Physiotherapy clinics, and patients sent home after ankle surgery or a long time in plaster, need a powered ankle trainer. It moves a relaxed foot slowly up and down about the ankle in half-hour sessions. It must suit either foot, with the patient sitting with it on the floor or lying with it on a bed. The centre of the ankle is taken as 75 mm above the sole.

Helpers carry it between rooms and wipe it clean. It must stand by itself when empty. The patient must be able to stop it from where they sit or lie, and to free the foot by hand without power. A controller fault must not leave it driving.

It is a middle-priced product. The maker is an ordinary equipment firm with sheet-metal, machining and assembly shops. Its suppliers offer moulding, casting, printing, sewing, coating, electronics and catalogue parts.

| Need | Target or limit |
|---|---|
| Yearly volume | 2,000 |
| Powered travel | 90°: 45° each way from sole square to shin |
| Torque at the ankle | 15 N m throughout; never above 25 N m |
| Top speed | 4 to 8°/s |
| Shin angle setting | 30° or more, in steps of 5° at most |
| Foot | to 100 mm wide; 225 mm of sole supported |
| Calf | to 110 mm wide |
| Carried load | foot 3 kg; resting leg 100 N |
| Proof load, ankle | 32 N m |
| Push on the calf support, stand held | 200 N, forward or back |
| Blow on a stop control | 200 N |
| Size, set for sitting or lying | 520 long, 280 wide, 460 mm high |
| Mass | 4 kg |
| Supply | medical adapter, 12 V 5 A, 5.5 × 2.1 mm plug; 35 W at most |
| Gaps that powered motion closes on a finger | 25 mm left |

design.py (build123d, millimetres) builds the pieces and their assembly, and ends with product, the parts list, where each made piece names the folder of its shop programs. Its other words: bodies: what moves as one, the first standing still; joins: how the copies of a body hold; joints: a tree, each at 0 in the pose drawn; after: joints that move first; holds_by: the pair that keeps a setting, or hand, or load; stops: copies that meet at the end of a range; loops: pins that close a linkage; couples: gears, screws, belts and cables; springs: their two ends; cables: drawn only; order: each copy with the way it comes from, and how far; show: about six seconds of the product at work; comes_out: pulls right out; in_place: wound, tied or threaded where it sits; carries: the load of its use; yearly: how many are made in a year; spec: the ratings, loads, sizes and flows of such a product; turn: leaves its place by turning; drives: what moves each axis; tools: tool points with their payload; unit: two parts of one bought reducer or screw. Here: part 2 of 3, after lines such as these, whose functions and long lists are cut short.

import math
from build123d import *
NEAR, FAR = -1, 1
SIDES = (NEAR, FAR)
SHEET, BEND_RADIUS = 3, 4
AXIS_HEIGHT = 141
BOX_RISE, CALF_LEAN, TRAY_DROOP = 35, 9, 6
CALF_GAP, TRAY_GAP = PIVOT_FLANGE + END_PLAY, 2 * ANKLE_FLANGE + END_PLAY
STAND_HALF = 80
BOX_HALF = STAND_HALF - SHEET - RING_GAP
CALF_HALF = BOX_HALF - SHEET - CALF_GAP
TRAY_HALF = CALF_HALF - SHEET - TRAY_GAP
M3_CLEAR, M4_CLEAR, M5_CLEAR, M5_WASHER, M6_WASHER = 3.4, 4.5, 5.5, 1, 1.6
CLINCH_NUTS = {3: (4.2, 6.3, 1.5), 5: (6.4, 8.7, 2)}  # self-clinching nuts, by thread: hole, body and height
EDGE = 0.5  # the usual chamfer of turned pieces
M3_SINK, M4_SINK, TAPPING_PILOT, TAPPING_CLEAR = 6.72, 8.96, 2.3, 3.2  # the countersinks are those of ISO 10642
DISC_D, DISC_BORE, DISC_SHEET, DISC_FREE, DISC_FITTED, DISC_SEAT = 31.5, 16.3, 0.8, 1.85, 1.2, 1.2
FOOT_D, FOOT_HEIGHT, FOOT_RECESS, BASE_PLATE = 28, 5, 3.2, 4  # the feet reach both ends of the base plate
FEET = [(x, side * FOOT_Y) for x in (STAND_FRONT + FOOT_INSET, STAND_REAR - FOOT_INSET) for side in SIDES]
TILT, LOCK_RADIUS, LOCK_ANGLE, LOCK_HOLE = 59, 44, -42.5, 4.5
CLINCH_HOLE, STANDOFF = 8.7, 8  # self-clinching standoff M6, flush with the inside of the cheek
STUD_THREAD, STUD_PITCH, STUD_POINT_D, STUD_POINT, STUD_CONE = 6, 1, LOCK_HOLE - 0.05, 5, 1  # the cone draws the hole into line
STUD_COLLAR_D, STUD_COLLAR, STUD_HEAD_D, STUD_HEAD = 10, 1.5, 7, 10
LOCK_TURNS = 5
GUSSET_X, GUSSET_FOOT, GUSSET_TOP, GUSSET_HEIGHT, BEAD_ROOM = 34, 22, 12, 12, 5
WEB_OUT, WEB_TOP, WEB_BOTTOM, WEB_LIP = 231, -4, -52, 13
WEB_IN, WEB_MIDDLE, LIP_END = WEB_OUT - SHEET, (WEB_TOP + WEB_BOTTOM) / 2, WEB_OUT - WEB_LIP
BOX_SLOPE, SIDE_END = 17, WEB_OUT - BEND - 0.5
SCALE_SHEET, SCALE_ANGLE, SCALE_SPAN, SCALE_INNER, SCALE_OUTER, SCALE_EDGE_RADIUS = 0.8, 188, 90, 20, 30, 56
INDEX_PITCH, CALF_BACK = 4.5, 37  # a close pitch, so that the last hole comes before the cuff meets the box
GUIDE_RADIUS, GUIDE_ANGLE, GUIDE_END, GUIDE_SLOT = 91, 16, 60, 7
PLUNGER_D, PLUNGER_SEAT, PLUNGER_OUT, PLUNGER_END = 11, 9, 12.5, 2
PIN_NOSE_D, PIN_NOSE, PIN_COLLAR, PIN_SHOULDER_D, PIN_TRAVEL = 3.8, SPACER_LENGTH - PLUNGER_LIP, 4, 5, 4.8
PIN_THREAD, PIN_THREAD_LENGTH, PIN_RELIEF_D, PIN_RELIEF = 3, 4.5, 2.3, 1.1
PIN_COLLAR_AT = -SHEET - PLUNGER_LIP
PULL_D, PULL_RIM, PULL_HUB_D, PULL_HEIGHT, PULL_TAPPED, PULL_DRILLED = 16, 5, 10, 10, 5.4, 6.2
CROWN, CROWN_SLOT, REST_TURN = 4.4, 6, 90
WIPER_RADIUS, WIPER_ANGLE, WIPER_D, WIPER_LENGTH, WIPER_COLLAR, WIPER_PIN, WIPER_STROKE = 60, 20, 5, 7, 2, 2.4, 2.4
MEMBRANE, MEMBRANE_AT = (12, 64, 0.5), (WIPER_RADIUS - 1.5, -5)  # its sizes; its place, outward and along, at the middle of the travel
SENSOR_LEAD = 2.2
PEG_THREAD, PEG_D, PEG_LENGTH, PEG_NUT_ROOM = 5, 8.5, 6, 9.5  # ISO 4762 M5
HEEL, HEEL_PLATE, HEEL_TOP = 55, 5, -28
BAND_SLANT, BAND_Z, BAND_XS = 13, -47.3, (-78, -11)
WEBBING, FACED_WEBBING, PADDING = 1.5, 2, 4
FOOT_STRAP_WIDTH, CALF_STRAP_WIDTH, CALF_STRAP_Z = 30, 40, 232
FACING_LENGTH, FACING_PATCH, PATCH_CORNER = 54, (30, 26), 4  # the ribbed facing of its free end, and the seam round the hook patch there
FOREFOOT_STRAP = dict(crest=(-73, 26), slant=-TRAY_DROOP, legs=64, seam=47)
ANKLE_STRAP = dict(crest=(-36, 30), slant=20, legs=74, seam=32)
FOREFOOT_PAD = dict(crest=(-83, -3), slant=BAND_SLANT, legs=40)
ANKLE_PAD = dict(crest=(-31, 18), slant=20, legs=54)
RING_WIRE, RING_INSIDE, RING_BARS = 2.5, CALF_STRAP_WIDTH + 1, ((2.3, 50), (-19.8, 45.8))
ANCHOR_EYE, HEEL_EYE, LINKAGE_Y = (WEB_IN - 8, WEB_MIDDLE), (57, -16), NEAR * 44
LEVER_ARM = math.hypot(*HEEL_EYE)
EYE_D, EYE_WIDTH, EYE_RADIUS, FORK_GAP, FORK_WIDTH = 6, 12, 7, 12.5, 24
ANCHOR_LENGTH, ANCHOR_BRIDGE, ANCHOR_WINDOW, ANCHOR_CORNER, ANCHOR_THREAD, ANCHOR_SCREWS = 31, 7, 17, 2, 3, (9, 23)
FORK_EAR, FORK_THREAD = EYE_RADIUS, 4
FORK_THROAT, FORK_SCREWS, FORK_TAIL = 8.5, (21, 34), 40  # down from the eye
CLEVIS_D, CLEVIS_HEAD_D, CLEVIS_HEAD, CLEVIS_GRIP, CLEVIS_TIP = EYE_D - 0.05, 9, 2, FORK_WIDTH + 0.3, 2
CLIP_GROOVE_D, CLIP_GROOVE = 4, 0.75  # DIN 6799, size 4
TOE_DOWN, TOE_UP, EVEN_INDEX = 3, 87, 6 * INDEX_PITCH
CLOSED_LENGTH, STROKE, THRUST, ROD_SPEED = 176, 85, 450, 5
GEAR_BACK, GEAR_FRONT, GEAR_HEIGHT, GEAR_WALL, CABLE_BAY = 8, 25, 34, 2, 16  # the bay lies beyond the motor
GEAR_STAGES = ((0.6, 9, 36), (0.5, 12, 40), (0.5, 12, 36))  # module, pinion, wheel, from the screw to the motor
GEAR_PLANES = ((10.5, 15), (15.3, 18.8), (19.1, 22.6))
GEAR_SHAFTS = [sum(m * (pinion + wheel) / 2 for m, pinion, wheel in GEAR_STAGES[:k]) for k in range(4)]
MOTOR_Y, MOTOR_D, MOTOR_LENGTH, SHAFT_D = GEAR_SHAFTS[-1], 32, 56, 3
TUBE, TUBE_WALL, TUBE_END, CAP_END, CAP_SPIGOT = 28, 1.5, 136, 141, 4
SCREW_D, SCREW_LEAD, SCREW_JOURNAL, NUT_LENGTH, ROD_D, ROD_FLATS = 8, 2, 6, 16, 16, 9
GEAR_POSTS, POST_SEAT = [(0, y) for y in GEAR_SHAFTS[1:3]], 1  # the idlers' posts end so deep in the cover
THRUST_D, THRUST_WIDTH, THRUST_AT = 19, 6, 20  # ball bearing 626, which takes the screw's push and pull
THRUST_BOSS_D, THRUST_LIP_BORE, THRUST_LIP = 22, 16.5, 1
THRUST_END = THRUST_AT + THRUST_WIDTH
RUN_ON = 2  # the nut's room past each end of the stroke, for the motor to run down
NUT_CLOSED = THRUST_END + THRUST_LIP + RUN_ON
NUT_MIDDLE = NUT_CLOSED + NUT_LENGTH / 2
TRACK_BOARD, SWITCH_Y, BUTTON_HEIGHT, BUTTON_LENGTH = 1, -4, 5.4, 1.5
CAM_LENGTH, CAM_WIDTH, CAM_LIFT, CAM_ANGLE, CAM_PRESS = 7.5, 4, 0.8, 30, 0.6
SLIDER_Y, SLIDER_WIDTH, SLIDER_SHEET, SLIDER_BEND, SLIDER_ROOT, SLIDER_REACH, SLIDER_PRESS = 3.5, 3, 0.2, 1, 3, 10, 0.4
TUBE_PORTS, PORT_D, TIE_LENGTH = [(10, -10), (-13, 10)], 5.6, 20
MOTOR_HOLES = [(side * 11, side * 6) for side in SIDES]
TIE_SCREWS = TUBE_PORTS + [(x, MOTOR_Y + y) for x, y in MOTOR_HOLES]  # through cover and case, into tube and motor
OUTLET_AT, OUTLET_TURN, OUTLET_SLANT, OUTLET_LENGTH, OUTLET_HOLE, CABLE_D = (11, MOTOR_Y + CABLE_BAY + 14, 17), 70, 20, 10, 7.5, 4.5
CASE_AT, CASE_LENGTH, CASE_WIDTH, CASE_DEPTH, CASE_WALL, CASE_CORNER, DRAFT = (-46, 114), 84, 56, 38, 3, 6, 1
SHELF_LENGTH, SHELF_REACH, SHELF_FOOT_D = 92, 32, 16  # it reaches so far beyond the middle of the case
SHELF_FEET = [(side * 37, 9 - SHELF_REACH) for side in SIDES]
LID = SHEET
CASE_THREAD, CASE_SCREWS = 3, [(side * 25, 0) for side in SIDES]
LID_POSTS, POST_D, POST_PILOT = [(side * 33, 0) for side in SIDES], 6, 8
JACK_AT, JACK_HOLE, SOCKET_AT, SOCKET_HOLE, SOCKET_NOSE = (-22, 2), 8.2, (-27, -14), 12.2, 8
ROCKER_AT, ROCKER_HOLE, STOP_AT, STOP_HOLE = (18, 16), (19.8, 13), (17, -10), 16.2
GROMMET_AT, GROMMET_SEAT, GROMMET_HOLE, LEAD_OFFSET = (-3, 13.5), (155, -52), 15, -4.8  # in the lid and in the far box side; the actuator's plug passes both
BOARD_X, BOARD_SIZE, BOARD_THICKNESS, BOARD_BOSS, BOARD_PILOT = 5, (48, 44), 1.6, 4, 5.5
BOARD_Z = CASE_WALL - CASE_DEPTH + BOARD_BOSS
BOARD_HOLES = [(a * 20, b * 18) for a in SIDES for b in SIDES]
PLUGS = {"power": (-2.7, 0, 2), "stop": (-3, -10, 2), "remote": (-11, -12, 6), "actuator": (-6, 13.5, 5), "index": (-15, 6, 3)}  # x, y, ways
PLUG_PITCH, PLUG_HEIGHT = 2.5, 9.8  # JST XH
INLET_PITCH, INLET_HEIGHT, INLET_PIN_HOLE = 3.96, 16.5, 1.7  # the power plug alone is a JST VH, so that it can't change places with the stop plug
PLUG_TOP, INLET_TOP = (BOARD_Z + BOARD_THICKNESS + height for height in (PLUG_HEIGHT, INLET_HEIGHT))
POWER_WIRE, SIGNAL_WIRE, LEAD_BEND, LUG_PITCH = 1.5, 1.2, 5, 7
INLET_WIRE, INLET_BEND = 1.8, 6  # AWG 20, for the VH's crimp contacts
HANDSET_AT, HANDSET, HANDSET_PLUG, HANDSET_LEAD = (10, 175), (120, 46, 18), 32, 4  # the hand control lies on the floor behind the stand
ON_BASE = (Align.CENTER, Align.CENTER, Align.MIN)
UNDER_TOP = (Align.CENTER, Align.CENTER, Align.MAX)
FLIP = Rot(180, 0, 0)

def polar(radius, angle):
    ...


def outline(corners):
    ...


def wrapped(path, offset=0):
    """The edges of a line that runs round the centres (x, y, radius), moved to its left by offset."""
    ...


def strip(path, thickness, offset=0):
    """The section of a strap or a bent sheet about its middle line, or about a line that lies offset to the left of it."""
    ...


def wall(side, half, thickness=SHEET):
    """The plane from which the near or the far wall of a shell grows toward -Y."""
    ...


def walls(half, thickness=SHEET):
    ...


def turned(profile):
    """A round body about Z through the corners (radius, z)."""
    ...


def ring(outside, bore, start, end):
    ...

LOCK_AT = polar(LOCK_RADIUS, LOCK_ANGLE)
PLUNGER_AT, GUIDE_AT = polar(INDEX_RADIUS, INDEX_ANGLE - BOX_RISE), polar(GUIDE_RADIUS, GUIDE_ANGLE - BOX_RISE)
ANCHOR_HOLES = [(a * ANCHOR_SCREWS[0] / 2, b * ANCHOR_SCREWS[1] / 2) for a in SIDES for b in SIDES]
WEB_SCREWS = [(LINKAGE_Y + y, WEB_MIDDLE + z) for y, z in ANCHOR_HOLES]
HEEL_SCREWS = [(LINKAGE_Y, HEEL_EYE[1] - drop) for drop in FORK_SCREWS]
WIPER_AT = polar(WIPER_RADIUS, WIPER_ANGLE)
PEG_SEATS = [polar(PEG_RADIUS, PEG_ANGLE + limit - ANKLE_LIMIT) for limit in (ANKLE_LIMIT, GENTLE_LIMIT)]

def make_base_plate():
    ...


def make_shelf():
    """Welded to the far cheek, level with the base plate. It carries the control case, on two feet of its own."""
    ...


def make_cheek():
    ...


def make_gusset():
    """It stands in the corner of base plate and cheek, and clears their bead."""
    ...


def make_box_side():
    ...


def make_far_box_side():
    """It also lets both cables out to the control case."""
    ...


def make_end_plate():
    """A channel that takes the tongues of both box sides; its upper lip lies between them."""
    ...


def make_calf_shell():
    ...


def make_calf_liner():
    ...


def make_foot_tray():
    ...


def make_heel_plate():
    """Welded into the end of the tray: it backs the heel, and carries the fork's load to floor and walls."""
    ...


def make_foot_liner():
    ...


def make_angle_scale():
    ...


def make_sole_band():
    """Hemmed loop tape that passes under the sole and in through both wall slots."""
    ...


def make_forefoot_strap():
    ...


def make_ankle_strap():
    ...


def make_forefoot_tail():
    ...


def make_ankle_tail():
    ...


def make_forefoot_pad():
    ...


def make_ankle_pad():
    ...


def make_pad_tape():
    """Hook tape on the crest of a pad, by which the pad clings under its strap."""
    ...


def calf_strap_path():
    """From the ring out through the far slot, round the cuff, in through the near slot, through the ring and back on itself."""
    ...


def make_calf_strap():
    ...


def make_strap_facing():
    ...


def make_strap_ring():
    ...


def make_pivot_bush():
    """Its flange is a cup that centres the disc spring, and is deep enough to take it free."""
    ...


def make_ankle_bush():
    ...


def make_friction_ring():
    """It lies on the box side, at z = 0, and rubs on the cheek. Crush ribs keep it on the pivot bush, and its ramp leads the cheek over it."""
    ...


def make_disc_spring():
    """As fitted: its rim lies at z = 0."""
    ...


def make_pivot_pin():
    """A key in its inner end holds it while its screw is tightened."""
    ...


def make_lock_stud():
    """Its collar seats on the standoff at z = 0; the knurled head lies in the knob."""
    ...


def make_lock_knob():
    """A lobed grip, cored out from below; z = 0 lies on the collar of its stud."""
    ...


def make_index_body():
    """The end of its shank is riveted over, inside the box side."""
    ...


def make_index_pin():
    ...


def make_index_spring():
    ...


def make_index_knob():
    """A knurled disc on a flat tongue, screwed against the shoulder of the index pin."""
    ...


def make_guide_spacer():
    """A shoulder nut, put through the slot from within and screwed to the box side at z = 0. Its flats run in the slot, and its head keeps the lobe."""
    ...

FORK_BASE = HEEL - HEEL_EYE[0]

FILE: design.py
FORK_PROFILE = [(FORK_BASE, -FORK_TAIL), (FORK_BASE, -11, 1), (-FORK_EAR, -6, 3), (-FORK_EAR, FORK_EAR, 6.5), (FORK_EAR, FORK_EAR, 6.5), (FORK_EAR, -FORK_TAIL, 2)]


def make_heel_fork():
    """Both ears about the rod's eye in one piece, cut from an extruded section and screwed to the heel plate."""
    with BuildPart() as fork:
        with BuildSketch(Plane.XZ):
            add(outline(FORK_PROFILE))
            Circle(EYE_D / 2, mode=Mode.SUBTRACT)
        extrude(amount=FORK_WIDTH / 2, both=True)
        with BuildSketch(Plane.YZ):
            with Locations((0, -FORK_THROAT)):
                Rectangle(FORK_GAP, FORK_THROAT + FORK_EAR, align=(Align.CENTER, Align.MIN))
            with Locations([(0, -drop) for drop in FORK_SCREWS]):
                Circle(FORK_THREAD / 2)
        extrude(amount=FORK_EAR, both=True, mode=Mode.SUBTRACT)
    return fork.part


ANCHOR_BASE = WEB_IN - ANCHOR_EYE[0]
ANCHOR_PROFILE = [(ANCHOR_BASE, -ANCHOR_LENGTH / 2), (ANCHOR_BASE, ANCHOR_LENGTH / 2), (ANCHOR_BASE - ANCHOR_BRIDGE, ANCHOR_LENGTH / 2),
                  (-EYE_RADIUS, 4, 6), (-EYE_RADIUS, -4, 6), (ANCHOR_BASE - ANCHOR_BRIDGE, -ANCHOR_LENGTH / 2)]


def make_anchor():
    """A fork about the actuator's rear eye, cut from an extruded section."""
    with BuildPart() as anchor:
        with BuildSketch(Plane.XZ):
            add(outline(ANCHOR_PROFILE))
            Circle(EYE_D / 2, mode=Mode.SUBTRACT)
        extrude(amount=FORK_WIDTH / 2, both=True)
        with BuildSketch(Plane.YZ.offset(ANCHOR_BASE - ANCHOR_BRIDGE)):
            Rectangle(FORK_GAP, ANCHOR_LENGTH)
        extrude(amount=-2 * EYE_RADIUS, mode=Mode.SUBTRACT)
        with BuildSketch(Plane.YZ.offset(ANCHOR_BASE)):
            RectangleRounded(FORK_GAP, ANCHOR_WINDOW, ANCHOR_CORNER)
            with Locations(ANCHOR_HOLES):
                Circle(ANCHOR_THREAD / 2)
        extrude(amount=-ANCHOR_BRIDGE, mode=Mode.SUBTRACT)
    return anchor.part


def make_clevis_pin():
    shank, groove, end = CLEVIS_D / 2, CLIP_GROOVE_D / 2, -CLEVIS_GRIP - CLIP_GROOVE - CLEVIS_TIP
    return turned([(0, end), (shank - EDGE, end), (shank, end + EDGE), (shank, end + CLEVIS_TIP), (groove, end + CLEVIS_TIP), (groove, -CLEVIS_GRIP),
                   (shank, -CLEVIS_GRIP), (shank, 0), (CLEVIS_HEAD_D / 2, 0), (CLEVIS_HEAD_D / 2, CLEVIS_HEAD - EDGE),
                   (CLEVIS_HEAD_D / 2 - EDGE, CLEVIS_HEAD), (0, CLEVIS_HEAD)])


# ---------------------------------------------------------------- the bought actuator

OUTLET = Location(OUTLET_AT, OUTLET_TURN) * Rot(0, 90 - OUTLET_SLANT, 0)
SWITCH_ROOM = 3  # the tube is this much deeper on its underside
TUBE_FLOOR = TUBE_WALL - TUBE / 2 - SWITCH_ROOM
TRACK_FACE = TUBE_FLOOR + TRACK_BOARD
CAM_FACE = TRACK_FACE + BUTTON_HEIGHT - CAM_PRESS
NUT_FLOOR = CAM_FACE + CAM_LIFT
END_SWITCHES = [NUT_MIDDLE + STROKE / 2 + end * (STROKE + CAM_LENGTH + BUTTON_LENGTH) / 2 for end in (-1, 1)]


def gear_case_section(inset=0):
    with BuildSketch() as section, Locations((0, (MOTOR_Y + CABLE_BAY) / 2)):
        RectangleRounded(GEAR_HEIGHT - 2 * inset, GEAR_HEIGHT + MOTOR_Y + CABLE_BAY - 2 * inset, 8 - inset)
    return section.sketch


def tube_section(inset=0):
    with BuildSketch() as section, Locations((-SWITCH_ROOM / 2, 0)):
        RectangleRounded(TUBE + SWITCH_ROOM - 2 * inset, TUBE - 2 * inset, 5 - inset)
    return section.sketch


def tube_room(play=0):
    with BuildSketch() as section:
        add(tube_section(TUBE_WALL + play))
        with Locations(TUBE_PORTS):
            Circle(PORT_D / 2 + play, mode=Mode.SUBTRACT)
    return section.sketch


def make_gear_cover():
    with BuildPart() as cover:
        with BuildSketch(Plane.XY.offset(GEAR_BACK)):
            add(gear_case_section())
        extrude(amount=GEAR_WALL)
        with BuildSketch(Plane.XZ):
            Circle(EYE_RADIUS)
            Rectangle(2 * EYE_RADIUS, GEAR_BACK, align=(Align.CENTER, Align.MIN))
            Circle(EYE_D / 2, mode=Mode.SUBTRACT)
        extrude(amount=EYE_WIDTH / 2, both=True)
        with Locations([Pos(x, y, GEAR_BACK) * FLIP for x, y in TIE_SCREWS]):
            CounterSinkHole(M3_CLEAR / 2, M3_SINK / 2, GEAR_WALL, counter_sink_angle=90)
        with Locations((0, 0, GEAR_BACK + GEAR_WALL)), Locations(GEAR_POSTS):
            Hole(SHAFT_D / 2, POST_SEAT)
    return cover.part


def make_gear_case():
    """The bearing's outer ring stands on a shoulder, and the rim of its seat is swaged over it."""
    back, floor = GEAR_BACK + GEAR_WALL, GEAR_FRONT - GEAR_WALL
    with BuildPart() as case:
        with BuildSketch(Plane.XY.offset(back)):
            add(gear_case_section())
        extrude(amount=GEAR_FRONT - back)
        with BuildSketch(Plane.XY.offset(back)):
            add(gear_case_section(GEAR_WALL))
        extrude(amount=floor - back, mode=Mode.SUBTRACT)
        with Locations((0, 0, floor)), Locations(GEAR_POSTS):
            Cylinder(SHAFT_D / 2, floor - back + POST_SEAT, align=UNDER_TOP)
        add(ring(THRUST_BOSS_D, THRUST_LIP_BORE, THRUST_AT - THRUST_LIP, THRUST_END + THRUST_LIP))
        add(ring(THRUST_D, 0, THRUST_AT, THRUST_END), mode=Mode.SUBTRACT)
        with Locations((0, MOTOR_Y, GEAR_FRONT)):
            Hole(4, GEAR_WALL)
        with Locations([(x, y, GEAR_FRONT) for x, y in TIE_SCREWS]):
            Hole(M3_CLEAR / 2, GEAR_FRONT)
        with Locations(OUTLET):
            Cylinder(OUTLET_HOLE / 2, 2 * OUTLET_LENGTH, mode=Mode.SUBTRACT)
    return case.part


def make_cable_outlet():
    return ring(OUTLET_HOLE + 0.6, CABLE_D + 0.1, 0, OUTLET_LENGTH)


def make_motor_stator():
    """The can with its magnets and its rear bearing boss."""
    shaft, can = SHAFT_D / 2 + 0.02, MOTOR_D / 2
    with BuildPart() as stator:
        add(turned([(shaft, 0), (can, 0), (can, MOTOR_LENGTH - 3, 2), (5, MOTOR_LENGTH - 3), (5, MOTOR_LENGTH), (shaft, MOTOR_LENGTH),
                    (shaft, MOTOR_LENGTH - 5), (can - 1, MOTOR_LENGTH - 5), (can - 1, 38), (can - 5, 38), (can - 5, 6), (can - 1, 6), (can - 1, 2), (shaft, 2)]))
        with Locations(MOTOR_HOLES):
            Hole(3 / 2, 2)
    return stator.part


def pitch_circle(stage, wheel):
    module, *teeth = GEAR_STAGES[stage]
    return module * teeth[wheel] - 0.1


def make_motor_rotor():
    with BuildPart() as rotor:
        add(ring(SHAFT_D, 0, GEAR_PLANES[2][0], GEAR_FRONT + MOTOR_LENGTH))
        add(ring(pitch_circle(2, 0), 0, *GEAR_PLANES[2]))
        add(ring(MOTOR_D - 11, 0, GEAR_FRONT + 2.2, GEAR_FRONT + 38))
        add(ring(8, 0, GEAR_FRONT + 38, GEAR_FRONT + MOTOR_LENGTH - 5.2))
    return rotor.part


def idler(stage):
    """The wheel of this stage, in one with the pinion of the next stage toward the screw."""
    with BuildPart() as gear:
        add(ring(pitch_circle(stage, 1), SHAFT_D + 0.05, *GEAR_PLANES[stage]))
        add(ring(pitch_circle(stage - 1, 0), SHAFT_D + 0.05, GEAR_PLANES[0][0], GEAR_PLANES[2][1] if stage == 2 else GEAR_PLANES[stage][1]))
    return gear.part


def make_lead_screw():
    """The bearing's inner ring lies between its shoulder and an E-clip."""
    with BuildPart() as screw:
        add(ring(pitch_circle(0, 1), 0, *GEAR_PLANES[0]))
        add(ring(SCREW_JOURNAL, 0, GEAR_PLANES[0][0], THRUST_END))
        add(ring(SCREW_D, 0, THRUST_END, NUT_CLOSED + STROKE + NUT_LENGTH))
        add(ring(SCREW_JOURNAL, CLIP_GROOVE_D, THRUST_AT - CLIP_GROOVE, THRUST_AT), mode=Mode.SUBTRACT)
    return screw.part


def make_outer_tube():
    with BuildPart() as tube:
        with BuildSketch(Plane.XY.offset(GEAR_FRONT)):
            add(tube_section())
            add(tube_room(), mode=Mode.SUBTRACT)
            with Locations(TUBE_PORTS):
                Circle(3 / 2, mode=Mode.SUBTRACT)
        extrude(amount=TUBE_END - GEAR_FRONT)
    return tube.part


def make_wiper_cap():
    with BuildPart() as cap:
        with BuildSketch(Plane.XY.offset(TUBE_END)):
            add(tube_section())
        extrude(amount=CAP_END - TUBE_END)
        with Locations([(x, y, CAP_END) for x, y in TUBE_PORTS]):
            CounterSinkHole(M3_CLEAR / 2, M3_SINK / 2, CAP_END - TUBE_END, counter_sink_angle=90)
        with BuildSketch(Plane.XY.offset(TUBE_END)):
            add(tube_room())
        extrude(amount=-CAP_SPIGOT)
        add(ring(ROD_D + 0.1, 0, 0, CAP_END), mode=Mode.SUBTRACT)
    return cap.part


def make_drive_nut():
    """Square in the tube, so that it can't turn. Its underside carries the potentiometer's slider, and a cam that presses an end switch at each end of the stroke."""
    crest, foot = CAM_LENGTH / 2, CAM_LENGTH / 2 + CAM_LIFT / math.tan(math.radians(CAM_ANGLE))
    with BuildPart() as nut:
        with BuildSketch(Plane.XY.offset(NUT_CLOSED)):
            add(tube_room(0.1))
            split(bisect_by=Plane.YZ.offset(NUT_FLOOR))
            Circle(SCREW_D / 2 + 0.05, mode=Mode.SUBTRACT)
        extrude(amount=NUT_LENGTH)
        add(ring(ROD_D - 4, SCREW_D + 0.1, NUT_CLOSED, NUT_CLOSED + NUT_LENGTH + 8))
        with BuildSketch(Plane.XZ.offset(-SWITCH_Y)), Locations((0, NUT_MIDDLE)):
            add(outline([(NUT_FLOOR, -foot), (NUT_FLOOR, foot), (CAM_FACE, crest), (CAM_FACE, -crest)]))
        extrude(amount=CAM_WIDTH / 2, both=True)
        add(make_feedback_slider(), mode=Mode.SUBTRACT)
    return nut.part


def make_feedback_slider():
    """A contact leaf with its root in the nut. Drawn as it stands free, it reaches into the track that it presses on."""
    root, tip = NUT_MIDDLE - SLIDER_REACH / 2, NUT_MIDDLE + SLIDER_REACH / 2
    spoon = TRACK_FACE - SLIDER_PRESS + SLIDER_SHEET / 2 + SLIDER_BEND
    with BuildPart() as slider:
        with BuildSketch(Plane.XZ.offset(-SLIDER_Y)):
            add(strip([(NUT_FLOOR + SLIDER_ROOT, root, 0), (NUT_FLOOR - SLIDER_BEND, root + SLIDER_BEND, -SLIDER_BEND),
                       (spoon, tip, -SLIDER_BEND), (spoon, tip + 2 * SLIDER_BEND, 0)], SLIDER_SHEET))
        extrude(amount=SLIDER_WIDTH / 2, both=True)
    return slider.part


def make_push_rod():
    start, flats = NUT_CLOSED + NUT_LENGTH, CLOSED_LENGTH - ROD_FLATS
    with BuildPart() as rod:
        with BuildSketch(Plane.XZ), Locations((0, CLOSED_LENGTH)):
            Circle(EYE_RADIUS)
            Rectangle(2 * EYE_RADIUS, CLOSED_LENGTH - flats, align=(Align.CENTER, Align.MAX))
            Circle(EYE_D / 2, mode=Mode.SUBTRACT)
        extrude(amount=EYE_WIDTH / 2, both=True)
        add(ring(ROD_D, 0, start, CLOSED_LENGTH + EYE_RADIUS), mode=Mode.INTERSECT)
        add(ring(ROD_D, 0, start, flats))
        add(ring(ROD_D - 4, 0, start, start + STROKE + RUN_ON + 1), mode=Mode.SUBTRACT)
    return rod.part


def make_feedback_strip():
    with BuildPart() as track, Locations((TUBE_FLOOR + TRACK_BOARD / 2, 0, GEAR_FRONT)):
        Box(TRACK_BOARD, 14, TUBE_END - CAP_SPIGOT - GEAR_FRONT, align=ON_BASE)
    return track.part


def make_end_switch():
    with BuildPart() as switch:
        Box(4.5, 5.8, 10, align=(Align.MIN, Align.CENTER, Align.CENTER))
        Box(BUTTON_HEIGHT, 2.5, BUTTON_LENGTH, align=(Align.MIN, Align.CENTER, Align.CENTER))
    return switch.part


# ---------------------------------------------------------------- control case

BOARD_SCREWS = [(BOARD_X + x, y) for x, y in BOARD_HOLES]


def case_block(inset):
    """The case's outside, or the room inset within it."""
    with BuildPart() as block:
        with BuildSketch():
            RectangleRounded(CASE_LENGTH - 2 * inset, CASE_WIDTH - 2 * inset, CASE_CORNER - inset)
        extrude(amount=inset - CASE_DEPTH, taper=DRAFT)
        fillet(block.edges().group_by(Axis.Z)[0], 0.8)
    return block.part


def make_control_case():
    """Its floor is screwed flat to the shelf, which takes a blow on the stop button."""
    floor = CASE_WALL - CASE_DEPTH
    with BuildPart() as case:
        add(case_block(0))
        add(case_block(CASE_WALL), mode=Mode.SUBTRACT)
        # A rib ties each lid post to its wall
        with BuildSketch(Plane.XY.offset(floor - 1)), Locations([Location(at, turn) for at, turn in zip(LID_POSTS, (180, 0))]):
            Rectangle(POST_D + 1.5, 2.2, align=(Align.MIN, Align.CENTER))
        extrude(amount=-floor - 1, taper=DRAFT / 2)
        for places, top, pilot in ((LID_POSTS, 0, POST_PILOT), (BOARD_SCREWS, BOARD_Z, BOARD_PILOT)):
            with Locations([(x, y, top) for x, y in places]):
                Cone(POST_D / 2 + (top - floor) * math.tan(math.radians(DRAFT)), POST_D / 2, top - floor, align=UNDER_TOP)
                Hole(TAPPING_PILOT / 2, pilot)
        fillet(case.edges().filter_by_position(Axis.Z, floor, floor).filter_by(lambda edge: edge.is_closed), 0.8)
        with Locations([(x, y, -CASE_DEPTH) for x, y in LID_POSTS]):
            Cone(1.9, 1.6, CASE_DEPTH - POST_PILOT - 2, align=ON_BASE, mode=Mode.SUBTRACT)
        with Locations([(x, y, floor) for x, y in CASE_SCREWS]):
            Hole(M3_CLEAR / 2, CASE_WALL)
    return case.part


def make_control_lid():
    """A metal panel that faces up, with the stop button, the main switch, both sockets and the cables' grommet."""
    with BuildPart() as lid:
        with BuildSketch():
            RectangleRounded(CASE_LENGTH, CASE_WIDTH, CASE_CORNER)
            for places, diameter in ((LID_POSTS, M3_CLEAR), ([STOP_AT], STOP_HOLE), ([JACK_AT], JACK_HOLE), ([SOCKET_AT], SOCKET_HOLE),
                                     ([GROMMET_AT], GROMMET_HOLE)):
                with Locations(*places):
                    Circle(diameter / 2, mode=Mode.SUBTRACT)
            with Locations(ROCKER_AT):
                Rectangle(*ROCKER_HOLE, mode=Mode.SUBTRACT)  # the cut-out of a KCD1 rocker switch, for a panel of 2 to 3 mm
        extrude(amount=LID)
    return lid.part


def plug_pins(name):
    x, y, ways = PLUGS[name]
    pitch = INLET_PITCH if name == "power" else PLUG_PITCH
    return [(x, y + (k - (ways - 1) / 2) * pitch) for k in range(ways)]


def make_control_board():
    with BuildPart() as board:
        with BuildSketch():
            Rectangle(*BOARD_SIZE)
            with Locations(BOARD_HOLES):
                Circle(TAPPING_CLEAR / 2, mode=Mode.SUBTRACT)
            with Locations(plug_pins("power")):
                Circle(INLET_PIN_HOLE / 2, mode=Mode.SUBTRACT)
        extrude(amount=BOARD_THICKNESS)
    return board.part


# ---------------------------------------------------------------- standard parts


def keyed(body, key, top, depth):
    """A screw with its hexagon socket."""
    with BuildPart() as screw:
        add(body)
        with BuildSketch(Plane.XY.offset(top)):
            RegularPolygon(key / 2, 6, major_radius=False)
        extrude(amount=-depth, mode=Mode.SUBTRACT)
    return screw.part


def shank(d, length):
    return [(0, -length), (0.4 * d, -length), (d / 2, 0.1 * d - length)]


def make_button_screw(d, length):
    head, height, key = {3: (5.7, 1.65, 2), 4: (7.6, 2.2, 2.5), 5: (9.5, 2.75, 3), 6: (10.5, 3.3, 4)}[d]
    crown = [(head / 2, 0), (head / 2, 0.15 * height), (0.42 * head, 0.72 * height, 0.5 * d), (0.2 * head, height), (0, height)]
    return keyed(turned([*shank(d, length), (d / 2, 0), *crown]), key, height, 0.6 * height)


def make_stop_peg():
    """A socket cap screw, whose head is the peg."""
    head = [(PEG_D / 2, 0), (PEG_D / 2, PEG_THREAD - EDGE), (PEG_D / 2 - 0.4, PEG_THREAD), (0, PEG_THREAD)]
    return keyed(turned([*shank(PEG_THREAD, PEG_LENGTH), (PEG_THREAD / 2, 0), *head]), 4, PEG_THREAD, 0.55 * PEG_THREAD)


def make_sunk_screw(d, length):
    head, key = {3: (M3_SINK, 2), 4: (M4_SINK, 2.5)}[d]
    return keyed(turned([*shank(d, length), (d / 2, (d - head) / 2), (head / 2, 0), (0, 0)]), key, 0, 0.4 * d)


def make_tapping_screw(length):
    with BuildPart() as screw:
        add(turned([(0, -length), (0.3, -length), (1.45, 2.3 - length), (1.45, 0), (2.75, 0), (2.75, 1.4), (1.8, 2.4), (0, 2.4)]))
        with Locations([Location((0, 0, 2.4), turn) for turn in (0, 90)]):
            Box(3, 0.6, 1.4, align=UNDER_TOP, mode=Mode.SUBTRACT)
    return screw.part


def make_nut(d, flats, height, collar=0):
    with BuildPart() as nut:
        with BuildSketch():
            RegularPolygon(flats / 2, 6, major_radius=False)
        extrude(amount=height)
        edge, corner = 0.1 * d, 0.58 * flats
        add(turned([(d / 2, 0), (flats / 2, 0), (corner, edge), (corner, height - edge), (flats / 2, height), (d / 2, height)]), mode=Mode.INTERSECT)
        if collar:
            add(turned([(d / 2, height), (0.47 * flats, height), (0.4 * flats, height + collar), (d / 2, height + collar)]))
    return nut.part


def make_clinch_nut(d):
    hole, body, height = CLINCH_NUTS[d]
    return turned([(d / 2, -0.9), (hole / 2, -0.9), (hole / 2, 0), (body / 2, 0), (body / 2, height), (d / 2, height)])


def make_index_sensor():
    with BuildPart() as membrane:
        Box(*MEMBRANE, align=UNDER_TOP)
    return membrane.part


def make_sensor_wiper():
    """Its collar lies on the calf leg, at z = 0; its pin is drawn pressed in by the membrane."""
    body, collar, pin, back, tip = WIPER_D / 2, WIPER_D / 2 + 0.3, WIPER_PIN / 2, WIPER_COLLAR - WIPER_LENGTH, CALF_GAP - MEMBRANE[2]
    return turned([(0, back), (body, back), (body, 0), (collar, 0), (collar, WIPER_COLLAR), (pin, WIPER_COLLAR), (pin, tip, 0.8), (0, tip)])


def make_e_clip():
    with BuildPart() as clip:
        with BuildSketch():
            Circle(4.5)
            Circle(CLIP_GROOVE_D / 2, mode=Mode.SUBTRACT)
            Rectangle(4.5, 3.3, align=(Align.MIN, Align.CENTER), mode=Mode.SUBTRACT)
        extrude(amount=0.7)
    return clip.part

def make_rubber_foot():
    return turned([(M4_CLEAR / 2, 0), (FOOT_D / 2, 0), (FOOT_D / 2 - 1, -FOOT_HEIGHT, 1), (4, -FOOT_HEIGHT),
                   (4, FOOT_RECESS - FOOT_HEIGHT), (M4_CLEAR / 2, FOOT_RECESS - FOOT_HEIGHT)])


def make_shelf_foot():
    return turned([(0, 0), (SHELF_FOOT_D / 2, 0), (0.42 * SHELF_FOOT_D, -FOOT_HEIGHT), (0, -FOOT_HEIGHT)])


def make_power_jack():
    with BuildPart() as jack:
        add(turned([(0, -9), (3.25, -9), (3.25, -8), (4, -8), (4, 0), (5, 0), (5, 2), (2.85, 2), (2.85, -7), (1, -7), (1, 1), (0, 1)]))
        with Locations([(side * 2.5, 0, -9) for side in SIDES]):
            Box(0.5, 2.5, 4, align=UNDER_TOP)
    return jack.part


def make_remote_socket():
    with BuildPart() as socket:
        add(turned([(0, -13), (5, -13), (5, -9), (6, -9), (6, 0), (7, 0), (7, 1.5), (6, 1.5), (6, SOCKET_NOSE), (4.5, SOCKET_NOSE), (4.5, 0), (0, 0)]))
        with Locations((0, 0, -13)), PolarLocations(2.8, 6):
            Cylinder(0.6, 2.5, align=UNDER_TOP)
        with Locations((0, 4.5, SOCKET_NOSE)):
            Box(1.5, 1.5, 6, align=UNDER_TOP, mode=Mode.SUBTRACT)  # keyway
    return socket.part


def make_hand_control_plug():
    """Its ring is screwed on the nose of the socket, which ends at z = 0."""
    return turned([(0, -7), (4.4, -7), (4.4, 0), (6, 0), (6, -5), (7.5, -5), (7.5, 3), (5.5, 3), (5.5, 16), (3, HANDSET_PLUG), (0, HANDSET_PLUG)])


def make_hand_control():
    """A display, six keys and a stop key; its lead leaves toward +X."""
    length, width, height = HANDSET
    with BuildPart() as handset:
        with BuildSketch():
            RectangleRounded(length, width, 12)
        extrude(amount=height)
        fillet(handset.edges().filter_by(Plane.XY), 3)
        with Locations((-36, 0, height)):
            Box(22, 32, 0.6, align=UNDER_TOP, mode=Mode.SUBTRACT)
        with Locations((0, 0, height)), GridLocations(14, 18, 3, 2):
            Cylinder(5, 1, align=ON_BASE)
        with Locations((38, 0, height)):
            Cylinder(9, 4, align=ON_BASE)
    return handset.part


def make_rocker_switch():
    with BuildPart() as switch:
        Box(21, 15, 2, align=ON_BASE)
        Box(19, 12.7, 11, align=UNDER_TOP)
        with BuildSketch(Plane.XZ):
            add(outline([(-8.3, 2), (8.3, 2), (8.3, 5.1), (0, 3.4), (-8.3, 3.1)]))
        extrude(amount=5, both=True)
        with Locations([(side * LUG_PITCH / 2, 0, -11) for side in SIDES]):
            Box(0.8, 4.8, 6.1, align=UNDER_TOP)
    return switch.part


def make_stop_button():
    with BuildPart() as button:
        add(turned([(0, -15), (7.5, -15), (7.5, -9), (8, -9), (8, 0), (9, 0), (9, 4), (5, 4), (5, 9), (13.5, 9), (13.5, 18, 4), (0, 20)]))
        with Locations([(0, side * LUG_PITCH / 2, -15) for side in SIDES]):
            Box(2.8, 0.5, 4, align=UNDER_TOP)
    return button.part


def make_grommet():
    """Its head lies on the sheet, at z = 0, and its barb behind it. Pushed into its hole, its halves close on both cables."""
    bore, neck, grip = CABLE_D / 2 - 0.1, GROMMET_HOLE / 2, -SHEET
    with BuildPart() as grommet:
        add(turned([(bore + EDGE, grip - 1.2), (neck, grip - 1.2), (neck + 0.7, grip), (neck, grip), (neck, 0), (neck + 1, 0), (neck + 0.5, 2), (bore, 2), (bore, grip)]))
        with Locations((LEAD_OFFSET, 0)):
            Cylinder(SENSOR_LEAD / 2, 3 * SHEET, mode=Mode.SUBTRACT)
    return grommet.part


def make_plug(ways):
    """A keyed header with its plug pushed home."""
    with BuildPart() as plug:
        Box(5.75, (ways + 1) * PLUG_PITCH - 0.1, 7, align=ON_BASE)
        Box(4.1, ways * PLUG_PITCH + 0.8, PLUG_HEIGHT, align=ON_BASE)
    return plug.part


def make_power_plug():
    """A B2P-VH header with its VHR-2N plug pushed home. Its pins lie along Y, and its latch toward -X."""
    with BuildPart() as plug:
        with Locations((1.4, 0)):
            Box(6.8, INLET_PITCH + 3.9, INLET_HEIGHT, align=ON_BASE)
        with Locations((-2, 0)):
            Box(1.7, INLET_PITCH + 1.5, 9.4, align=(Align.MAX, Align.CENTER, Align.MIN))  # the header's locking wall
        with Locations((-2, 0, INLET_HEIGHT)):
            Box(3.7, 4, 10, align=(Align.MAX, Align.CENTER, Align.MAX))  # the plug's latch
    return plug.part


# ---------------------------------------------------------------- places

STAND = Pos(0, 0, AXIS_HEIGHT)
BOX, CALF, TRAY = STAND * Rot(0, -BOX_RISE, 0), STAND * Rot(0, CALF_LEAN, 0), STAND * Rot(0, -TRAY_DROOP, 0)
WEB = BOX * Plane.YZ.offset(WEB_OUT).location


def outward(frame, at, side, half):
    """The place (x, z) on one side of a frame, half from the middle, with its Z pointing outward."""
    return frame * Pos(at[0], side * half, at[1]) * Rot(-90 * side, 0, 0)


def arch(sizes):
    return TRAY * Pos(sizes["crest"][0], 0, sizes["crest"][1]) * Rot(0, -sizes["slant"], 0)


SHELF = Location((*CASE_AT, FOOT_HEIGHT), 180)
CASE = SHELF * Pos(0, 0, BASE_PLATE + CASE_DEPTH)
PANEL, BOARD, CASE_FLOOR = CASE * Pos(0, 0, LID), CASE * Pos(BOARD_X, 0, BOARD_Z), CASE * Pos(0, 0, CASE_WALL - CASE_DEPTH)
SENSOR = outward(CALF * Rot(0, CALF_BACK / 2 - WIPER_ANGLE, 0), MEMBRANE_AT, FAR, BOX_HALF - SHEET)
BOX_GROMMET, LID_GROMMET = outward(BOX, GROMMET_SEAT, FAR, BOX_HALF) * Rot(0, 0, -BOX_SLOPE), PANEL * Location(GROMMET_AT, 45)
HAND_CONTROL, HAND_CONTROL_PLUG = Pos(HANDSET_AT), PANEL * Pos(*SOCKET_AT, SOCKET_NOSE)
REAR_PIN, FRONT_PIN = outward(BOX, ANCHOR_EYE, FAR, LINKAGE_Y), outward(TRAY, HEEL_EYE, FAR, LINKAGE_Y)
ROD_WAY = FRONT_PIN.position - REAR_PIN.position
ROD_OUT = ROD_WAY.length - CLOSED_LENGTH
ACTUATOR = Pos(REAR_PIN.position) * Rot(0, math.degrees(math.atan2(ROD_WAY.X, ROD_WAY.Z)), 0)
ROD = ACTUATOR * Pos(0, 0, ROD_OUT)
PLUNGERS = [outward(BOX, PLUNGER_AT, side, BOX_HALF) for side in SIDES]
LOCKS = [outward(STAND, LOCK_AT, side, STAND_HALF - SHEET + STANDOFF) for side in SIDES]
GUIDES = [outward(STAND * Rot(0, -GUIDE_ANGLE, 0), (GUIDE_RADIUS, 0), side, BOX_HALF - SHEET) for side in SIDES]
PIVOT_BUSHES = [outward(BOX, (0, 0), side, BOX_HALF - SHEET) * FLIP for side in SIDES]
PEGS = [outward(TRAY, PEG_SEATS[0], side, TRAY_HALF) for side in SIDES]
ANKLE_BUSHES = [outward(TRAY, (0, 0), side, TRAY_HALF) for side in SIDES] + [outward(CALF, (0, 0), side, CALF_HALF - SHEET) * FLIP for side in SIDES]
GUSSETS = [Plane((GUSSET_X + BASE_PLATE * (side == FAR), side * (STAND_HALF - SHEET), FOOT_HEIGHT + BASE_PLATE),
                 x_dir=(0, -side, 0), z_dir=(-side, 0, 0)).location for side in SIDES]
RING_MIDDLE, RING_WAY = (Vector(RING_BARS[0]) + Vector(RING_BARS[1])) / 2, Vector(RING_BARS[0]) - Vector(RING_BARS[1])
STRAP_RING = CALF * Plane(RING_MIDDLE + Vector(0, 0, CALF_STRAP_Z), x_dir=RING_WAY, z_dir=RING_WAY.cross(Vector(0, 0, 1))).location
FREE_END = wrapped(calf_strap_path(), -WEBBING / 2)[-3]
FACING = CALF * Plane(FREE_END @ 0 + (FREE_END % 0) * FACING_LENGTH / 2 + Vector(0, 0, CALF_STRAP_Z), x_dir=FREE_END % 0,
                      z_dir=(FREE_END % 0).cross(Vector(0, 0, 1))).location

if __name__ == "__main__":
    pivot_bush, ankle_bush, pivot_pin, angle_scale = make_pivot_bush(), make_ankle_bush(), make_pivot_pin(), make_angle_scale()
    lock_stud, lock_knob, standoff, sole_band = make_lock_stud(), make_lock_knob(), ring(CLINCH_HOLE, STUD_THREAD, 0, STANDOFF), make_sole_band()
    cheek, gusset, guide_spacer, friction_ring, stop_peg = make_cheek(), make_gusset(), make_guide_spacer(), make_friction_ring(), make_stop_peg()
    index_body, index_pin, index_spring, index_knob = make_index_body(), make_index_pin(), make_index_spring(), make_index_knob()
    pivot_washer, clevis_pin, e_clip, end_switch = ring(12, 6.4, 0, M6_WASHER), make_clevis_pin(), make_e_clip(), make_end_switch()
    pivot_screw, guide_screw, foot_screw, case_screw = make_button_screw(6, 12), make_button_screw(5, 10), make_button_screw(4, 12), make_button_screw(3, 10)
    anchor_screw, fork_screw, tie_screw = make_sunk_screw(3, 10), make_sunk_screw(4, 12), make_sunk_screw(3, TIE_LENGTH)
    board_screw, lid_screw, foot_nut, case_nut = make_tapping_screw(6.5), make_tapping_screw(9.5), make_nut(4, 7, 3.2, 1.8), make_clinch_nut(CASE_THREAD)
    rubber_foot, shelf_foot, grommet, pad_tape = make_rubber_foot(), make_shelf_foot(), make_grommet(), make_pad_tape()
    disc_spring, peg_nut, peg_washer = make_disc_spring(), make_clinch_nut(PEG_THREAD), ring(10, 5.3, 0, M5_WASHER)
    assembly = Compound(children=[
        Pos(0, 0, FOOT_HEIGHT) * make_base_plate(),  # Base plate-1
        *[STAND * Pos(plane.origin) * cheek for plane in walls(STAND_HALF)],  # Cheek
        *[corner * gusset for corner in GUSSETS],  # Gusset
        SHELF * make_shelf(),  # Shelf-1
        *[SHELF * Pos(at) * shelf_foot for at in SHELF_FEET],  # Shelf foot
        *[Pos(x, y, FOOT_HEIGHT) * rubber_foot for x, y in FEET],  # Rubber foot
        *[Pos(x, y, FOOT_RECESS) * FLIP * foot_screw for x, y in FEET],  # Foot screw
        *[Pos(x, y, FOOT_HEIGHT + BASE_PLATE) * foot_nut for x, y in FEET],  # Foot nut
        *[outward(STAND, (0, 0), side, STAND_HALF - SHEET) * pivot_pin for side in SIDES],  # Pivot pin
        *[outward(STAND, (0, 0), side, STAND_HALF) * pivot_washer for side in SIDES],  # Pivot washer
        *[outward(STAND, (0, 0), side, STAND_HALF + M6_WASHER) * pivot_screw for side in SIDES],  # Pivot screw
        *[lock * Pos(0, 0, -STANDOFF) * standoff for lock in LOCKS],  # Lock standoff
        *[lock * lock_stud for lock in LOCKS],  # Lock stud
        *[lock * Location((0, 0, STUD_COLLAR), 10) * lock_knob for lock in LOCKS],  # Lock knob
        BOX * Pos(wall(NEAR, BOX_HALF).origin) * make_box_side(),  # Box side-1
        BOX * Pos(wall(FAR, BOX_HALF).origin) * make_far_box_side(),  # Far box side-1
        BOX * make_end_plate(),  # End plate-1
        *[place * pivot_bush for place in PIVOT_BUSHES],  # Pivot bush
        *[place * Pos(0, 0, DISC_SEAT) * disc_spring for place in PIVOT_BUSHES],  # Disc spring
        *[outward(BOX, (0, 0), side, BOX_HALF) * friction_ring for side in SIDES],  # Friction ring
        *[guide * Pos(0, 0, SHEET) * guide_screw for guide in GUIDES],  # Guide screw
        *[guide * guide_spacer for guide in GUIDES],  # Guide spacer
        SENSOR * make_index_sensor(),  # Index sensor-1
        *[plunger * index_body for plunger in PLUNGERS],  # Index body
        *[plunger * index_pin for plunger in PLUNGERS],  # Index pin
        *[plunger * Pos(0, 0, PIN_COLLAR_AT + PIN_COLLAR) * index_spring for plunger in PLUNGERS],  # Index spring
        *[plunger * Pos(0, 0, PLUNGER_OUT) * index_knob for plunger in PLUNGERS],  # Index knob
        BOX * Pos(ANCHOR_EYE[0], LINKAGE_Y, ANCHOR_EYE[1]) * make_anchor(),  # Anchor-1
        *[WEB * Pos(at) * anchor_screw for at in WEB_SCREWS],  # Anchor screw
        *[pin * Pos(0, 0, FORK_WIDTH / 2) * clevis_pin for pin in (REAR_PIN, FRONT_PIN)],  # Clevis pin
        *[pin * Pos(0, 0, FORK_WIDTH / 2 - CLEVIS_GRIP - CLIP_GROOVE) * e_clip for pin in (REAR_PIN, FRONT_PIN)],  # E-clip
        ACTUATOR * make_gear_case(),  # Actuator gear case-1
        ACTUATOR * make_gear_cover(),  # Actuator gear cover-1
        *[ACTUATOR * Pos(x, y, GEAR_BACK) * FLIP * tie_screw for x, y in TIE_SCREWS],  # Actuator screw
        *[ACTUATOR * Pos(x, y, CAP_END) * tie_screw for x, y in TUBE_PORTS],  # Actuator cap screw
        ACTUATOR * OUTLET * make_cable_outlet(),  # Actuator cable outlet-1
        ACTUATOR * Pos(0, MOTOR_Y, GEAR_FRONT) * make_motor_stator(),  # Actuator motor stator-1
        ACTUATOR * Pos(0, MOTOR_Y, 0) * make_motor_rotor(),  # Actuator motor rotor-1
        ACTUATOR * Pos(0, GEAR_SHAFTS[2], 0) * idler(2),  # Actuator first gear-1
        ACTUATOR * Pos(0, GEAR_SHAFTS[1], 0) * idler(1),  # Actuator second gear-1
        ACTUATOR * make_lead_screw(),  # Actuator lead screw-1
        ACTUATOR * ring(THRUST_D, SCREW_JOURNAL + 0.04, THRUST_AT, THRUST_END),  # Actuator thrust bearing-1
        ACTUATOR * Pos(0, 0, THRUST_AT - CLIP_GROOVE) * e_clip,  # Actuator E-clip-1
        ACTUATOR * make_outer_tube(),  # Actuator tube-1
        ACTUATOR * make_wiper_cap(),  # Actuator wiper cap-1
        ACTUATOR * make_feedback_strip(),  # Actuator potentiometer strip-1
        *[ACTUATOR * Pos(TRACK_FACE, SWITCH_Y, z) * end_switch for z in END_SWITCHES],  # Actuator end switch
        ROD * make_drive_nut(),  # Actuator nut-1
        ROD * make_feedback_slider(),  # Actuator potentiometer slider-1
        ROD * make_push_rod(),  # Actuator rod-1
        CASE * make_control_case(),  # Control case-1
        *[SHELF * Pos(at) * FLIP * case_nut for at in CASE_SCREWS],  # Case nut
        *[CASE_FLOOR * Pos(at) * case_screw for at in CASE_SCREWS],  # Case screw
        PANEL * Location(JACK_AT, 90) * make_power_jack(),  # Power jack-1
        CASE * Pos(JACK_AT) * FLIP * make_nut(8, 11, 2.5),  # Jack nut-1
        PANEL * Pos(SOCKET_AT) * make_remote_socket(),  # Remote socket-1
        CASE * Pos(SOCKET_AT) * FLIP * make_nut(12, 14, 3),  # Socket nut-1
        HAND_CONTROL_PLUG * make_hand_control_plug(),  # Hand control plug-1
        HAND_CONTROL * make_hand_control(),  # Hand control-1
        BOARD * make_control_board(),  # Control board-1
        *[BOARD * Pos(x, y, BOARD_THICKNESS) * board_screw for x, y in BOARD_HOLES],  # Board screw
        BOARD * Pos(*PLUGS["power"][:2], BOARD_THICKNESS) * make_power_plug(),  # Power plug-1
        BOARD * Pos(*PLUGS["stop"][:2], BOARD_THICKNESS) * make_plug(PLUGS["stop"][2]),  # Stop plug-1
        BOARD * Pos(*PLUGS["remote"][:2], BOARD_THICKNESS) * make_plug(PLUGS["remote"][2]),  # Remote plug-1
        BOARD * Pos(*PLUGS["actuator"][:2], BOARD_THICKNESS) * make_plug(PLUGS["actuator"][2]),  # Actuator plug-1
        BOARD * Pos(*PLUGS["index"][:2], BOARD_THICKNESS) * make_plug(PLUGS["index"][2]),  # Index plug-1
        CASE * make_control_lid(),  # Control lid-1
        *[PANEL * Pos(at) * lid_screw for at in LID_POSTS],  # Lid screw
        PANEL * Pos(ROCKER_AT) * make_rocker_switch(),  # Main switch-1
        PANEL * Pos(STOP_AT) * make_stop_button(),  # Stop button-1
        CASE * Pos(STOP_AT) * FLIP * make_nut(16, 19, 4),  # Stop button nut-1
        *[place * grommet for place in (BOX_GROMMET, LID_GROMMET)],  # Cable grommet
        CALF * make_calf_shell(),  # Calf shell-1
        outward(CALF, WIPER_AT, FAR, CALF_HALF) * make_sensor_wiper(),  # Sensor wiper-1
        CALF * make_calf_liner(),  # Calf liner-1
        *[outward(CALF * Rot(0, -SCALE_ANGLE, 0), (0, 0), side, CALF_HALF) * angle_scale for side in SIDES],  # Angle scale
        CALF * Pos(0, 0, CALF_STRAP_Z) * make_calf_strap(),  # Calf strap-1
        FACING * make_strap_facing(),  # Strap facing-1
        STRAP_RING * make_strap_ring(),  # Strap ring-1
        TRAY * make_foot_tray(),  # Foot tray-1
        TRAY * make_heel_plate(),  # Heel plate-1
        TRAY * make_foot_liner(),  # Foot liner-1
        *[place * ankle_bush for place in ANKLE_BUSHES],  # Ankle bush
        *[outward(TRAY, at, side, TRAY_HALF - SHEET) * FLIP * peg_nut for at in PEG_SEATS for side in SIDES],  # Peg nut
        *[peg * peg_washer for peg in PEGS],  # Peg washer
        *[peg * Pos(0, 0, M5_WASHER) * stop_peg for peg in PEGS],  # Stop peg
        TRAY * Pos(HEEL_EYE[0], LINKAGE_Y, HEEL_EYE[1]) * make_heel_fork(),  # Heel fork-1
        *[TRAY * Pos(HEEL - HEEL_PLATE, y, z) * Rot(0, -90, 0) * fork_screw for y, z in HEEL_SCREWS],  # Fork screw
        *[arch(dict(crest=(x, BAND_Z), slant=BAND_SLANT)) * sole_band for x in BAND_XS],  # Sole band
        arch(FOREFOOT_STRAP) * make_forefoot_strap(),  # Forefoot strap-1
        arch(ANKLE_STRAP) * make_ankle_strap(),  # Ankle strap-1
        arch(FOREFOOT_STRAP) * make_forefoot_tail(),  # Forefoot tail-1
        arch(ANKLE_STRAP) * make_ankle_tail(),  # Ankle tail-1
        arch(FOREFOOT_PAD) * make_forefoot_pad(),  # Forefoot pad-1
        arch(ANKLE_PAD) * make_ankle_pad(),  # Ankle pad-1
        *[arch(sizes) * pad_tape for sizes in (FOREFOOT_PAD, ANKLE_PAD)],  # Pad tape
    ])

# ---------------------------------------------------------------- product


def made(name, material, finish, **more):
    return {name: {"folder": name.lower().replace(" ", "_"), "material": material, "finish": finish, **more}}


def copies(name, count):
    return [f"{name}-{k + 1}" for k in range(count)]


def point(frame, *at):
    return list((frame * Pos(*at)).position)


def way(frame, *direction):
    return list((frame * Pos(*direction)).position - frame.position)


def thread(male, d, pitch, start, end):
    return {"male": male, "d": d, "pitch": pitch, "from": start, "to": end}


def actuator_part(name, material, finish, grams, **more):
    return {f"Actuator {name}": {"bought": LINEAR_ACTUATOR, "material": material, "finish": finish, "grams": grams, **more}}


def put(names, frame, *direction, travel=30, **more):
    return {"put": names if isinstance(names, list) else [names], "from": way(frame, *direction), "travel": travel, **more}


def each_side(name, outside=True, first=1, travel=25):
    """Two steps: the near copy and the far one, from outside or from within."""
    return [put(f"{name}-{first + k}", STAND, 0, side if outside else -side, 0, travel=travel) for k, side in enumerate(SIDES)]


def wire(d, colour, *through):
    """A lead within the control case, through (place, direction) in the case's frame."""
    return {"d": d, "finish": f"{colour} plastic", "through": [["stand", point(CASE, *at), way(CASE, *direction)] for at, direction in through]}


def into_plug(name, pin, heading):
    """The crest of a lead's last bend, which it reaches heading that way along X, and its end in the plug."""
    x, y = plug_pins(name)[pin]
    top, bend = (INLET_TOP, INLET_BEND) if name == "power" else (PLUG_TOP, LEAD_BEND)
    return ((BOARD_X + x - heading[0] * bend, y, top + bend), heading), ((BOARD_X + x, y, top), DOWN)


def at_jack(side):
    return (JACK_AT[0] + 1.25, JACK_AT[1] + side * 2.5, LID - 11.5), REARWARD


def from_socket(angle):
    """The end of a solder cup, and the foot of the lead's first bend."""
    x, y, z = Vector(*SOCKET_AT, LID - 15.5) + Vector(polar(2.8, angle))
    return ((x, y, z), DOWN), ((x + 4, y, z - 4), REARWARD)


def on_far_side(x, z, heading):
    """A point of the sensor's lead, where it is taped to the inside of the far box side."""
    dx, dz = polar(1, heading)
    return ["box", point(BOX, x, BOX_HALF - SHEET - SENSOR_LEAD / 2, z), way(BOX, dx, 0, dz)]


def to_case(offset):
    """The free loop of a cable from the grommet of the box to that of the lid; it is slack as the box tilts. It lies offset from their middles."""
    return [["box", point(BOX_GROMMET, offset, 0, -SHEET), way(BOX_GROMMET, *UP)],
            ["box", point(BOX_GROMMET, offset, 0, SHEET), way(BOX_GROMMET, *UP)],
            ["box", point(BOX_GROMMET, -21, 0, 26 + offset), way(BOX_GROMMET, *FORWARD)],
            ["stand", point(STAND, 35, 108, offset - 62), list(FORWARD)],
            ["stand", point(LID_GROMMET, offset - 15, 15, 24 + offset), way(CASE, *REARWARD)],
            ["stand", point(LID_GROMMET, offset, 0, SHEET), way(CASE, *DOWN)],
            ["stand", point(LID_GROMMET, offset, 0, -SHEET), way(CASE, *DOWN)]]


LINEAR_ACTUATOR = f"linear actuator 12 V 2 A {THRUST} N, stroke {STROKE}, 40:1 gearbox, lead screw Tr8x2, end switches, potentiometer, static load 800 N"
SHELL, WHITE, BLUE = "aluminium 5052-H32", "#e9edf8 paint", "#129bf0 plastic"
PIN_STEEL, TURNING_STEEL = "alloy steel 42CrMo4", "free-cutting steel 11SMnPb30"
STAINLESS, LOOP_TAPE, STRAP_FACE = "stainless steel 303", "#a39eb0 fabric", "#bcb9bf fabric"
PEAK_TORQUE = round(THRUST * LEVER_ARM / 1000)
AXIS, ALONG_AXIS, FORWARD, REARWARD, UP, DOWN = point(STAND, 0, 0, 0), [0, 1, 0], (-1, 0, 0), (1, 0, 0), (0, 0, 1), (0, 0, -1)
BOTH = ((1, "near"), (2, "far"))
UNLOCKED, LOCKED = ({f"{name} lock": 360 * turns for _, name in BOTH} for turns in (LOCK_TURNS, 0))
PULLED, PARKED, PINNED = ({f"{name} index.{motion}": value for _, name in BOTH for motion, value in zip(("slide", "turn"), values)}
                          for values in ((PIN_TRAVEL, 0), (CROWN, REST_TURN), (0, 0)))
TWISTED = {**PULLED, **{f"{name} index.turn": REST_TURN for _, name in BOTH}}
NEUTRAL = CALF_LEAN + TRAY_DROOP  # the ankle's value that sets the sole square to the shin, in the first index hole
LYING = {"tilt": TILT, "calf": EVEN_INDEX}
TIE_THREAD = [thread(True, 3, 0.5, [0, 0, -2], [0, 0, -TIE_LENGTH])]
ACTUATOR_CASE = [f"Actuator {name}-1" for name in ("gear case", "gear cover", "cable outlet", "motor stator", "thrust bearing", "tube", "wiper cap",
                                                   "potentiometer strip")]
ACTUATOR_CASE += copies("Actuator end switch", 2) + copies("Actuator screw", 4) + copies("Actuator cap screw", 2)
ACTUATOR_TRAIN = {"lead screw": "Actuator lead screw-1", "second gear": "Actuator second gear-1", "first gear": "Actuator first gear-1",
                  "motor": "Actuator motor rotor-1"}
ACTUATOR_ROD = ["Actuator nut-1", "Actuator rod-1", "Actuator potentiometer slider-1"]
CHEEKS, BOX_SIDES = copies("Cheek", 2), ["Box side-1", "Far box side-1"]
BOARD_PLUGS = [f"{name.capitalize()} plug-1" for name in PLUGS]
FOOT_STRAPS, FOOT_TAILS, FOOT_PADS = ([f"{place} {name}-1" for place in ("Forefoot", "Ankle")] for name in ("strap", "tail", "pad"))
SOLE_BANDS, PAD_TAPES = copies("Sole band", 2), copies("Pad tape", 2)

product = {
    "name": "Powered ankle trainer",
    "yearly": 2000,
    "pieces": {
        **made("Base plate", SHELL, WHITE),
        **made("Cheek", SHELL, WHITE),
        **made("Gusset", SHELL, WHITE),
        **made("Shelf", SHELL, WHITE),
        **made("Box side", SHELL, WHITE),
        **made("Far box side", SHELL, WHITE),
        **made("End plate", SHELL, WHITE),
        **made("Calf shell", SHELL, WHITE),
        **made("Foot tray", SHELL, WHITE),
        **made("Heel plate", SHELL, WHITE),
        **made("Calf liner", "foam", BLUE),
        **made("Foot liner", "foam", BLUE),
        **made("Angle scale", SHELL, "#0f8bea paint"),
        **made("Sole band", "fabric", LOOP_TAPE),
        **made("Forefoot strap", "fabric", STRAP_FACE),
        **made("Ankle strap", "fabric", STRAP_FACE),
        **made("Forefoot tail", "fabric", LOOP_TAPE),
        **made("Ankle tail", "fabric", LOOP_TAPE),
        **made("Forefoot pad", "fabric", "#4c4b54 fabric"),
        **made("Ankle pad", "fabric", "#4c4b54 fabric"),
        **made("Pad tape", "fabric", "#d2d4e0 fabric"),
        **made("Calf strap", "fabric", LOOP_TAPE),
        **made("Strap facing", "fabric", STRAP_FACE),
        **made("Pivot pin", STAINLESS, "stainless steel"),
        **made("Pivot bush", "acetal (POM)", "white plastic"),
        **made("Ankle bush", "acetal (POM)", "white plastic"),
        **made("Friction ring", "acetal (POM)", "white plastic"),
        **made("Lock stud", PIN_STEEL, "zinc steel"),
        **made("Lock knob", "ABS", "white plastic"),
        **made("Index body", "stainless steel 304", "stainless steel", set=True),
        **made("Index pin", PIN_STEEL, "zinc steel", threads=[thread(True, PIN_THREAD, 0.5, [0, 0, PLUNGER_OUT], [0, 0, PLUNGER_OUT + PIN_THREAD_LENGTH])]),
        **made("Index spring", "stainless steel 304", "stainless steel"),
        **made("Index knob", STAINLESS, "stainless steel", threads=[thread(False, PIN_THREAD, 0.5, [0, 0, 0], [0, 0, PULL_TAPPED])]),
        **made("Guide spacer", TURNING_STEEL, "zinc steel"),
        **made("Heel fork", "aluminium 6061-T6", "aluminium"),
        **made("Anchor", "aluminium 6061-T6", "aluminium"),
        **made("Clevis pin", TURNING_STEEL, "zinc steel"),
        **made("Control case", "ABS V0", "white plastic"),
        **made("Control lid", SHELL, "aluminium"),
        **made("Control board", "FR4", "green plastic"),
        **actuator_part("gear case", "zinc", "#8d9099 paint", 98),
        **actuator_part("gear cover", "zinc", "#8d9099 paint", 49),
        **actuator_part("cable outlet", "rubber", "black rubber", 1),
        **actuator_part("motor stator", "steel", "zinc steel", 125, threads=[thread(False, 3, 0.5, [*at, 0], [*at, 2]) for at in MOTOR_HOLES]),
        **actuator_part("motor rotor", "copper", "copper", 85),
        **actuator_part("first gear", "steel", "steel", 8),
        **actuator_part("second gear", "steel", "steel", 9),
        **actuator_part("lead screw", "steel", "steel", 57),
        **actuator_part("thrust bearing", "steel", "steel", 8),
        **actuator_part("E-clip", "spring steel", "blackened steel", 0.2),
        **actuator_part("tube", "aluminium", "aluminium", 55, threads=[thread(False, 3, 0.5, [*at, end], [*at, end + depth])
                                                                       for at in TUBE_PORTS for end, depth in ((GEAR_FRONT, 6), (TUBE_END, -16))]),
        **actuator_part("screw", "steel", "zinc steel", 1, threads=TIE_THREAD),
        **actuator_part("cap screw", "steel", "zinc steel", 1, threads=TIE_THREAD),
        **actuator_part("wiper cap", "PA6", "black plastic", 6),
        **actuator_part("potentiometer strip", "FR4", "green plastic", 4),
        **actuator_part("potentiometer slider", "phosphor bronze", "phosphor bronze", 0.1, flexible=True),
        **actuator_part("end switch", "PA6", "#7a3a1e plastic", 1),
        **actuator_part("nut", "acetal (POM)", "white plastic", 8),
        **actuator_part("rod", "stainless steel", "stainless steel", 100),
        "Rubber foot": {"bought": "rubber foot 28 x 5 with a steel washer, for M4", "material": "rubber", "finish": "black rubber", "grams": 4},
        "Shelf foot": {"bought": "FOOT 16x5"},
